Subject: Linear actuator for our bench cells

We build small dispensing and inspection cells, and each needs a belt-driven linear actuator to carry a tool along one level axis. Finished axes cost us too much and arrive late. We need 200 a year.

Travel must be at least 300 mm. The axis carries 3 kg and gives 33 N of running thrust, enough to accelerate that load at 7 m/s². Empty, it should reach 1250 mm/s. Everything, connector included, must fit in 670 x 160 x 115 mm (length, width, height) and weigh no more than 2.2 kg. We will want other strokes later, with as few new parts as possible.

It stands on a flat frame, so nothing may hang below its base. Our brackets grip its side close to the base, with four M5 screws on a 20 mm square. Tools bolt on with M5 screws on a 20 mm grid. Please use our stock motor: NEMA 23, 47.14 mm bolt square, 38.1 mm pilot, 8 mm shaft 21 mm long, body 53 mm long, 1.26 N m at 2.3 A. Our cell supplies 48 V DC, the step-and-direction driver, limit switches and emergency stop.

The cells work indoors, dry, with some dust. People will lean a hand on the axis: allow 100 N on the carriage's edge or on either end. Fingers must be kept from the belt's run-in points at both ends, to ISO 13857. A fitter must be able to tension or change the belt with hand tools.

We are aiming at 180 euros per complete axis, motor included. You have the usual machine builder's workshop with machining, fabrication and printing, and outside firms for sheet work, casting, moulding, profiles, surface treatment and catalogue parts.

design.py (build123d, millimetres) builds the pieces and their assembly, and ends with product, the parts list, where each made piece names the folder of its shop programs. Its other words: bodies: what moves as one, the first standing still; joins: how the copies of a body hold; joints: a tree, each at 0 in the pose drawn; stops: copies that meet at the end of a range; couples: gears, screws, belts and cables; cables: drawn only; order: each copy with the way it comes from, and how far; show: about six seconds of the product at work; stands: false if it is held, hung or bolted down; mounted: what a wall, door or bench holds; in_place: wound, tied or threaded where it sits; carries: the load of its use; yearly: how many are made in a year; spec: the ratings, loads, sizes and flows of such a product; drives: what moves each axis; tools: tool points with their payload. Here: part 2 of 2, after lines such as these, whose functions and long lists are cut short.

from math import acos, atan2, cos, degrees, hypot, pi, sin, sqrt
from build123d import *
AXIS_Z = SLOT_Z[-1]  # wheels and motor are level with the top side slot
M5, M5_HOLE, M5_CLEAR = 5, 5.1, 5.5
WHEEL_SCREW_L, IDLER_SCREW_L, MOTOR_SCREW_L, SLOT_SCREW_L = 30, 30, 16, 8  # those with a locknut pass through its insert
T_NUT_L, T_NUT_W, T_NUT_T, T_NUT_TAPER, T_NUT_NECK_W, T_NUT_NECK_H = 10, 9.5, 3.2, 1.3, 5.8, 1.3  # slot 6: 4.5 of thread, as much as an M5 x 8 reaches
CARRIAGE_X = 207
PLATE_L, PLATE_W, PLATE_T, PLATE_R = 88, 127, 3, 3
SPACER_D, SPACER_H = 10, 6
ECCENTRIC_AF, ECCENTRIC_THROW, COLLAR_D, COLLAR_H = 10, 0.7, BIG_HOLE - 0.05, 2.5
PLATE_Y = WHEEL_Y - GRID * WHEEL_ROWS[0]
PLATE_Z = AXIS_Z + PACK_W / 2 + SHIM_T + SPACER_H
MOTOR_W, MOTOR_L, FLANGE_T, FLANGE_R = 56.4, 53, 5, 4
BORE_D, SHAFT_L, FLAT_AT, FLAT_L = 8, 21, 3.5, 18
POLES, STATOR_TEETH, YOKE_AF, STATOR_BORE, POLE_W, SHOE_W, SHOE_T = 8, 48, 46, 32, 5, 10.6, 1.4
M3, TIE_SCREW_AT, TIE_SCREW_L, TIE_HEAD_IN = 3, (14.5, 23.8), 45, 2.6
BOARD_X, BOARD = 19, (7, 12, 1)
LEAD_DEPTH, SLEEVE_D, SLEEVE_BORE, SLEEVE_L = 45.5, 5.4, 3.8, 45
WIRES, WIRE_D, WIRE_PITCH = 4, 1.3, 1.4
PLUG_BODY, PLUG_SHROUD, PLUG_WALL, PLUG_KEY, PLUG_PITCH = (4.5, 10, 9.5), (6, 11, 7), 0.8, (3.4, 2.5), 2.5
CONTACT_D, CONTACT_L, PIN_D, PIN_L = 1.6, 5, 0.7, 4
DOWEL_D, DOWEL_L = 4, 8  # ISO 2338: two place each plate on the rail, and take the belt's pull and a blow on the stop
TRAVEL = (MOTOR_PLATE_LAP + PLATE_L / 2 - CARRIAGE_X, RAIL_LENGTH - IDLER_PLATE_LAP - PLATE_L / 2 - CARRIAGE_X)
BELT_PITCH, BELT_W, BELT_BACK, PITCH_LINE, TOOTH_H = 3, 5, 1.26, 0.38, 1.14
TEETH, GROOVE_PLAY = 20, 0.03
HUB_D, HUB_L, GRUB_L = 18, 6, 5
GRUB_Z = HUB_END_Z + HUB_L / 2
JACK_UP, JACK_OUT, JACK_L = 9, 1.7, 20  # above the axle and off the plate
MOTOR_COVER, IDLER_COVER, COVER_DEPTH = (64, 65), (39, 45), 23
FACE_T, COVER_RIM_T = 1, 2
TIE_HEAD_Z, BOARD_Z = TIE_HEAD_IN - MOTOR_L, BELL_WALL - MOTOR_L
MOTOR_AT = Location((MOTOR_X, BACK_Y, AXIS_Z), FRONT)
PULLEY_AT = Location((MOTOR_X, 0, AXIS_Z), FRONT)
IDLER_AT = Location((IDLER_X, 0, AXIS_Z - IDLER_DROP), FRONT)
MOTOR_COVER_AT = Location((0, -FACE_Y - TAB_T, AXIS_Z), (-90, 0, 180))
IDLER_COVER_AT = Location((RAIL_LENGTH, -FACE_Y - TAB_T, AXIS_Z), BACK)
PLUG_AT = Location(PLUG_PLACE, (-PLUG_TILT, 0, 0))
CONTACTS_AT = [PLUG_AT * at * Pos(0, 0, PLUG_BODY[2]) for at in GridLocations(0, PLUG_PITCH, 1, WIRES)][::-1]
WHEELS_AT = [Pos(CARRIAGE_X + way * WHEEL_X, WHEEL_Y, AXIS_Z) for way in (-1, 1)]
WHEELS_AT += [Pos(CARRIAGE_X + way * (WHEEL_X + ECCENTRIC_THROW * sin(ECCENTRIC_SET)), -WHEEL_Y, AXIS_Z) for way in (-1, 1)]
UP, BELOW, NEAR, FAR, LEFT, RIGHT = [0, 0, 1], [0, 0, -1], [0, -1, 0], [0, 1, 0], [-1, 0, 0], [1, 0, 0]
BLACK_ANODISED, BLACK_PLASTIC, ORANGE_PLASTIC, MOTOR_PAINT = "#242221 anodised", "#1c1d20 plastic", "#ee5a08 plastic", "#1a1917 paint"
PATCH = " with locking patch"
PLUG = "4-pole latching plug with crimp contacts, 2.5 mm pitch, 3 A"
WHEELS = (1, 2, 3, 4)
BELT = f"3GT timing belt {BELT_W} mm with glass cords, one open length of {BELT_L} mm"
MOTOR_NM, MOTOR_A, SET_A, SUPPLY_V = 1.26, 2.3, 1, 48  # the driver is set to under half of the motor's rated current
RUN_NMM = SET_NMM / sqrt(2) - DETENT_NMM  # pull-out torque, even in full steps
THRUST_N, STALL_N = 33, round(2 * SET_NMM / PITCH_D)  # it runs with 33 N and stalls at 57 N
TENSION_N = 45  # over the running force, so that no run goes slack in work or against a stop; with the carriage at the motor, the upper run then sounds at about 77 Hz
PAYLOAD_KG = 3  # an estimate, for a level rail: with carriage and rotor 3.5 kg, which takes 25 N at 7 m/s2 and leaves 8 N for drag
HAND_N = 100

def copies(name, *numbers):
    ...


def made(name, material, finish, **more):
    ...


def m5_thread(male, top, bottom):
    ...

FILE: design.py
def low_head(length, lock=""):
    return {"bought": f"low-head socket screw M5x{length}{lock}", "material": "steel", "finish": "blackened steel", "threads": m5_thread(True, 0, -length)}


def motor_part(material, finish, grams):
    return {"bought": f"NEMA 23 stepper motor {MOTOR_NM} Nm {MOTOR_A} A", "material": material, "finish": finish, "grams": grams}


def motor_wire(n, finish):
    """From the lead board through the rear bell and the sleeve into pole n of the plug."""
    across, along = (n // 2 - 0.5) * WIRE_PITCH, (n % 2 - 0.5) * WIRE_PITCH
    pad = MOTOR_AT * Pos(BOARD_X - 2 * along, across, BOARD_Z + BOARD[2] + WIRE_D / 2)
    lead = [MOTOR_AT * Pos(x, across, along - LEAD_DEPTH) for x in (YOKE_AF / 2 + 1, MOTOR_W / 2 + SLEEVE_L)]
    pole = [CONTACTS_AT[n] * Pos(0, 0, -z) for z in (PLUG_BODY[2], CONTACT_L)]
    points = [(at, RIGHT) for at in (pad, *lead)] + [(at, list(Plane(PLUG_AT).z_dir)) for at in pole]
    return {"d": WIRE_D, "finish": finish, "through": [["frame", list(at.position), way] for at, way in points]}


def pack(name, n, way):
    """Bearing, shim and bearing go into a wheel or the idler."""
    against = [-v for v in way]
    first, second = ([f"Bearing inner ring-{k}", f"Bearing outer ring-{k}"] for k in (2 * n - 1, 2 * n))
    return {"group": f"pack {n}", "steps": [
        {"put": [name]},
        {"put": first, "from": way, "travel": 15},
        {"put": [f"Shim-{n}"], "from": against, "travel": 15},
        {"put": second, "from": against, "travel": 15}]}


MOTOR_TURNS = ["Motor rotor-1", *copies("Motor inner ring", 1, 2)]
MOTOR_STANDS = ["Motor front bell-1", "Motor stator-1", "Motor rear bell-1", *copies("Motor coil former", *range(1, POLES + 1)), *copies("Motor coil", *range(1, POLES + 1)),
                *copies("Motor tie screw", 1, 2, 3, 4), *copies("Motor outer ring", 1, 2), "Motor wave washer-1", "Motor lead board-1", "Motor sleeve-1"]

product = {
    "name": "Belt-driven linear actuator, 20 x 80 V-slot, NEMA 23",
    "yearly": 200,
    "pieces": {
        **made("Rail", "aluminium 6063-T6", "anodised aluminium"),  # its sawn ends are also deburred by hand
        **made("Carriage plate", "aluminium 6061-T6", BLACK_ANODISED),
        **made("Motor plate", "aluminium 6061-T6", BLACK_ANODISED),
        **made("Idler plate", "aluminium 6061-T6", BLACK_ANODISED),
        **made("V wheel", "acetal (POM)", BLACK_PLASTIC),
        **made("Idler", "acetal (POM)", BLACK_PLASTIC),
        **made("Idler slider", "aluminium 6061-T6", "aluminium"),
        **made("Pulley spacer", "aluminium 6061-T6", "aluminium"),
        **made("Motor cover", "ABS", BLACK_PLASTIC),
        **made("Idler cover", "ABS", BLACK_PLASTIC),
        **made("Motor cover face", "ABS", ORANGE_PLASTIC),
        **made("Idler cover face", "ABS", ORANGE_PLASTIC),
        **made("Motor cover rim", "ABS", ORANGE_PLASTIC),
        **made("Idler cover rim", "ABS", ORANGE_PLASTIC),
        "Drive pulley": {"bought": f"3GT timing pulley, {TEETH} teeth, {BORE_D} mm bore, flanged, for {BELT_W} mm belt", "material": "aluminium", "finish": "aluminium",
                         "threads": [{"male": False, "d": M3, "pitch": 0.5, "from": [x * HUB_D / 2, y * HUB_D / 2, GRUB_Z], "to": [x * BORE_D / 2, y * BORE_D / 2, GRUB_Z]} for x, y in ((1, 0), (0, 1))]},
        "Wheel spacer": {"bought": f"round spacer {M5_HOLE}x{SPACER_D}x{SPACER_H}", "material": "aluminium", "finish": "aluminium"},
        "Eccentric spacer": {"bought": f"V-slot eccentric spacer {SPACER_H} mm, {ECCENTRIC_AF} across flats", "material": "stainless steel", "finish": "stainless steel"},
        "Wheel screw": low_head(WHEEL_SCREW_L),
        "Idler screw": low_head(IDLER_SCREW_L),
        "Plate screw": low_head(SLOT_SCREW_L, PATCH),
        "Motor screw": {"bought": f"ISO4762 M5x{MOTOR_SCREW_L}", "finish": "stainless steel"},
        "Cover screw": {"bought": f"ISO7380 M5x{SLOT_SCREW_L}", "finish": "stainless steel"},  # with a locking patch, drawn to 0.5 N m only
        "Grub screw": {"bought": f"ISO4026 M3x{GRUB_L}"},  # set with threadlocker
        "Jack screw": {"bought": f"ISO4026 M3x{JACK_L}"},  # set with threadlocker
        "Dowel": {"bought": f"ISO2338 {DOWEL_D}x{DOWEL_L}"},
        "Idler washer": {"bought": "ISO 7093 large washer M5", "material": "steel", "finish": "zinc steel"},
        "Locknut": {"bought": "ISO7040 M5"},
        "T-nut": {"bought": "sliding T-nut M5 for 6 mm slot", "material": "steel", "finish": "zinc steel", "threads": m5_thread(False, T_NUT_NECK_H, -T_NUT_T)},
        "Shim": {"bought": "DIN 988 shim washer 5x10x1", "material": "steel", "finish": "steel"},
        "Bearing inner ring": {"bought": "BEARING 625"},
        "Bearing outer ring": {"bought": "BEARING 625"},
        "Belt": {"bought": BELT, "material": "rubber", "finish": "black rubber"},
        "Belt end": {"bought": "folded end of the same 3GT timing belt", "material": "rubber", "finish": "black rubber"},
        "Cable tie": {"bought": "cable tie 3.6 x 100", "material": "nylon", "finish": BLACK_PLASTIC},
        "Motor front bell": motor_part("aluminium", MOTOR_PAINT, 50),
        "Motor stator": motor_part("steel", MOTOR_PAINT, 325),
        "Motor rear bell": motor_part("aluminium", MOTOR_PAINT, 45),
        "Motor coil former": motor_part("nylon", "white plastic", 0.5),
        "Motor coil": motor_part("copper", "copper", 7),
        "Motor tie screw": motor_part("steel", "zinc steel", 3),
        "Motor rotor": motor_part("steel", "steel", 198),
        "Motor inner ring": motor_part("steel", "steel", 4),
        "Motor outer ring": motor_part("steel", "steel", 8),
        "Motor wave washer": motor_part("steel", "blackened steel", 0.5),
        "Motor lead board": motor_part("FR4", "green plastic", 0.5),
        "Motor sleeve": motor_part("polyolefin", "black rubber", 3),
        "Motor plug": {"bought": PLUG, "material": "nylon", "finish": BLACK_PLASTIC, "grams": 1.6},
        "Plug contact": {"bought": PLUG, "material": "brass", "finish": "tin", "grams": 0.1},
    },
    "bodies": {
        "frame": ["Rail-1"],
        "carriage": ["Carriage plate-1", *copies("Wheel spacer", 1, 2), *copies("Eccentric spacer", 1, 2), *copies("Wheel screw", *WHEELS), *copies("Locknut", *WHEELS),
                     *copies("Bearing inner ring", *range(1, 9)), *copies("Shim", *WHEELS, 6, 7, 8, 9), *copies("Belt end", 1, 2), *copies("Cable tie", 1, 2)],
        "rotor": [*MOTOR_TURNS, "Drive pulley-1", "Pulley spacer-1", *copies("Grub screw", 1, 2)],
        "idler": ["Idler-1", *copies("Bearing outer ring", 9, 10)],
        **{f"wheel {n}": [f"V wheel-{n}", *copies("Bearing outer ring", 2 * n - 1, 2 * n)] for n in WHEELS},
    },
    "joins": [
        *[[f"Bearing outer ring-{k}", f"V wheel-{n}", "press"] for n in WHEELS for k in (2 * n - 1, 2 * n)],
        *[[f"Bearing outer ring-{k}", "Idler-1", "press"] for k in (9, 10)],
        *[[f"Dowel-{n}", plate, "press"] for plate, dowels in (("Motor plate-1", (1, 2)), ("Idler plate-1", (3, 4))) for n in dowels],
        *[[f"Belt end-{n}", "Carriage plate-1", "linked"] for n in (1, 2)],
        *[[f"Cable tie-{n}", f"Belt end-{n}", "tie"] for n in (1, 2)],
        *[[f"{end} cover {layer}-1", f"{end} cover-1", "glue"] for end in ("Motor", "Idler") for layer in ("face", "rim")],
    ],
    "joints": [
        {"name": "carriage", "type": "slide", "on": "frame", "moves": "carriage", "at": [CARRIAGE_X, 0, AXIS_Z], "axis": RIGHT, "range": list(TRAVEL)},
        {"name": "motor", "type": "hinge", "on": "frame", "moves": "rotor", "at": list(PULLEY_AT.position), "axis": FAR},
        {"name": "idler", "type": "hinge", "on": "frame", "moves": "idler", "at": list(IDLER_AT.position), "axis": FAR},
        *[{"name": f"wheel {n}", "type": "hinge", "on": "carriage", "moves": f"wheel {n}", "at": list(at.position), "axis": UP} for n, at in zip(WHEELS, WHEELS_AT)],
    ],
    "stops": [  # the axis can be homed slowly against one, where the motor stalls; there are no buffers, and the host's switches in the rail's slots end a fast move
        {"joint": "carriage", "at": TRAVEL[0], "between": ["Carriage plate-1", "Motor plate-1"]},
        {"joint": "carriage", "at": TRAVEL[1], "between": ["Carriage plate-1", "Idler plate-1"]},
    ],
    "couples": [
        {"follows": "motor", "drive": "carriage", "ratio": 360 / (TEETH * BELT_PITCH), "between": ["Drive pulley-1", "Belt end-1"], "belt": "Belt-1"},
        {"follows": "idler", "drive": "motor", "between": ["Idler-1", "Drive pulley-1"], "belt": "Belt-1"},
        # The wheels roll on the rail and drive nothing; the eccentrics press them on
        *[{"follows": f"wheel {n}", "drive": "carriage", "between": [f"V wheel-{n}", "Rail-1"], "friction": True} for n in WHEELS],
    ],
    "drives": [{"joint": "carriage", "by": ["Motor stator-1", "Motor rotor-1"], "rated": THRUST_N, "peak": STALL_N, "speed": 1250, "brake": False}],
    "tools": [{"on": "Carriage plate-1", "at": [CARRIAGE_X, PLATE_Y, PLATE_Z + PLATE_T], "payload_kg": PAYLOAD_KG}],
    "carries": [{"on": ["Carriage plate-1"], "newtons": 10 * PAYLOAD_KG}],
    # Supply: one rail, 48 V DC, from the host machine's step-and-direction driver, which the host's emergency stop cuts.
    # The driver is set to eight microsteps and 1 A rms (1.4 A peak) a phase, no higher, so that a jam stalls the motor and spares the belt; the top speed needs the 48 V.
    # Motor: phase A on the black and green wires, phase B on the red and blue, 22 AWG, from the four-pole plug (3 A) to the lead board.
    # The axis runs open loop: it has no brake, encoder, switch or fan, and no cable travels with the carriage.
    "cables": [motor_wire(n, finish) for n, finish in enumerate(("black rubber", "green plastic", "red plastic", "#232a78 plastic"))],
    "stands": False,  # the host machine holds the rail by its free slots
    "mounted": ["Rail-1"],
    "order": [
        *[pack(f"V wheel-{n}", n, UP) for n in WHEELS],
        pack("Idler-1", 5, NEAR),
        {"group": "carriage", "steps": [
            {"put": ["Carriage plate-1"]},
            {"put": copies("Eccentric spacer", 1, 2), "from": BELOW, "travel": 15},
            {"put": copies("Wheel screw", *WHEELS), "from": UP, "travel": 35},
            {"put": copies("Wheel spacer", 1, 2), "from": BELOW, "travel": 30},
            {"put": copies("Shim", 6, 7, 8, 9), "from": BELOW, "travel": 25},
            *[{"put": [f"@pack {n}"], "from": BELOW, "travel": 25} for n in WHEELS],
            {"put": copies("Locknut", *WHEELS), "from": BELOW, "travel": 15}]},
        *[{"group": f"{end.lower()} plate", "steps": [
            {"put": [f"{end} plate-1"]},
            {"put": copies("Dowel", *dowels), "from": NEAR, "travel": 10}]} for end, dowels in (("Motor", (1, 2)), ("Idler", (3, 4)))],
        {"group": "motor end", "steps": [
            {"put": [*MOTOR_STANDS, *MOTOR_TURNS]},
            # The plug comes crimped on the motor's wires and hangs on them
            {"put": ["Motor plug-1", *copies("Plug contact", *range(1, WIRES + 1))], "from": list(Plane(PLUG_AT).z_dir), "travel": 15},
            {"put": ["Pulley spacer-1"], "from": NEAR, "travel": 25},
            {"put": ["Drive pulley-1"], "from": NEAR, "travel": 25},  # pushed home on the spacer
            {"put": ["Grub screw-1"], "from": RIGHT, "travel": 10},
            {"put": ["Grub screw-2"], "from": UP, "travel": 10},
            {"put": ["@motor plate"], "from": NEAR, "travel": 30},
            {"put": copies("Motor screw", 1, 2, 3, 4), "from": FAR, "travel": 65},
            {"put": copies("Locknut", 6, 7, 8, 9), "from": NEAR, "travel": 25}]},
        {"group": "idler end", "steps": [
            {"put": ["Idler screw-1"]},
            {"put": ["@pack 5"], "from": FAR, "travel": 30},
            {"put": ["Idler slider-1"], "from": FAR, "travel": 20},
            {"put": ["@idler plate"], "from": FAR, "travel": 25},
            {"put": ["Idler washer-1"], "from": FAR, "travel": 15},
            {"put": ["Locknut-5"], "from": FAR, "travel": 15}]},  # run up until the slider just moves
        *[{"group": f"{end.lower()} cover", "steps": [
            {"put": [f"{end} cover-1"]},
            {"put": [f"{end} cover face-1"], "from": NEAR, "travel": 10},
            {"put": [f"{end} cover rim-1"], "from": FAR, "travel": 10}]} for end in ("Motor", "Idler")],
        {"put": ["Rail-1"]},
        {"put": ["@carriage"], "from": LEFT, "travel": CARRIAGE_X + PLATE_L},  # it goes on with the eccentrics open, and they are set after
        {"put": copies("T-nut", 3, 4), "from": LEFT, "travel": 40},
        {"put": copies("T-nut", 1, 2, 7), "from": LEFT, "travel": 25},
        {"put": ["T-nut-5"], "from": RIGHT, "travel": 45},
        {"put": copies("T-nut", 6, 8), "from": RIGHT, "travel": 25},
        {"put": ["@motor end"], "from": FAR, "travel": 40},
        {"put": copies("Plate screw", 1, 2, 3, 4), "from": FAR, "travel": 15},
        {"put": ["@idler end"], "from": FAR, "travel": 40},
        {"put": copies("Plate screw", 5, 6), "from": FAR, "travel": 15},
        {"put": ["Belt-1"], "in_place": "threaded"},
        {"put": copies("Belt end", 1, 2), "in_place": "threaded"},
        {"put": copies("Cable tie", 1, 2), "in_place": "tied"},
        {"put": ["Jack screw-1"], "from": RIGHT, "travel": 30},  # it tensions the belt and keeps the setting while the idler's locknut is tightened
        {"put": ["@motor cover"], "from": NEAR, "travel": 35},
        {"put": ["@idler cover"], "from": NEAR, "travel": 35},
        {"put": copies("Cover screw", 1, 2), "from": NEAR, "travel": 15},
    ],
    "show": [
        {"move": {"carriage": TRAVEL[1] - 2}, "seconds": 1.3},
        {"move": {"carriage": TRAVEL[0] + 2}, "seconds": 1.9},
        {"move": {"carriage": 60}, "seconds": 1.1},
        {"move": {"carriage": 120}, "seconds": 0.7},
        {"move": {"carriage": 0}, "seconds": 1},
    ],
    "spec": {
        "grams": 1900,  # an estimate, summed from the parts with a 500 mm rail
        "volts": SUPPLY_V,
        "mates": [["Motor plate-1", "NEMA 23"]],
        "work": [{"drive": "motor", "by": "motor", "out": "carriage", "travel": TRAVEL[1] - TRAVEL[0], "newtons": THRUST_N, "rated": round(RUN_NMM)}],
        "loads": [
            {"on": "Drive pulley-1", "newtons": 2 * TENSION_N + STALL_N, "way": RIGHT, "at": list(PULLEY_AT.position)},
            {"on": "Idler-1", "newtons": 2 * (TENSION_N + STALL_N), "way": LEFT, "at": list(IDLER_AT.position)},
            {"on": "Carriage plate-1", "newtons": HAND_N, "way": BELOW, "at": [CARRIAGE_X, PLATE_Y - PLATE_W / 2, PLATE_Z + PLATE_T]},
            # Each face is glued all over to its cover's floor, which carries the push with it
            *[{"on": f"{name} cover face-1", "newtons": HAND_N, "way": FAR, "at": list((at * Pos(size[0] / 2, 0, -FACE_T)).position)}
              for name, at, size in (("Motor", MOTOR_COVER_AT, MOTOR_COVER), ("Idler", IDLER_COVER_AT, IDLER_COVER))],
        ],
    },
}
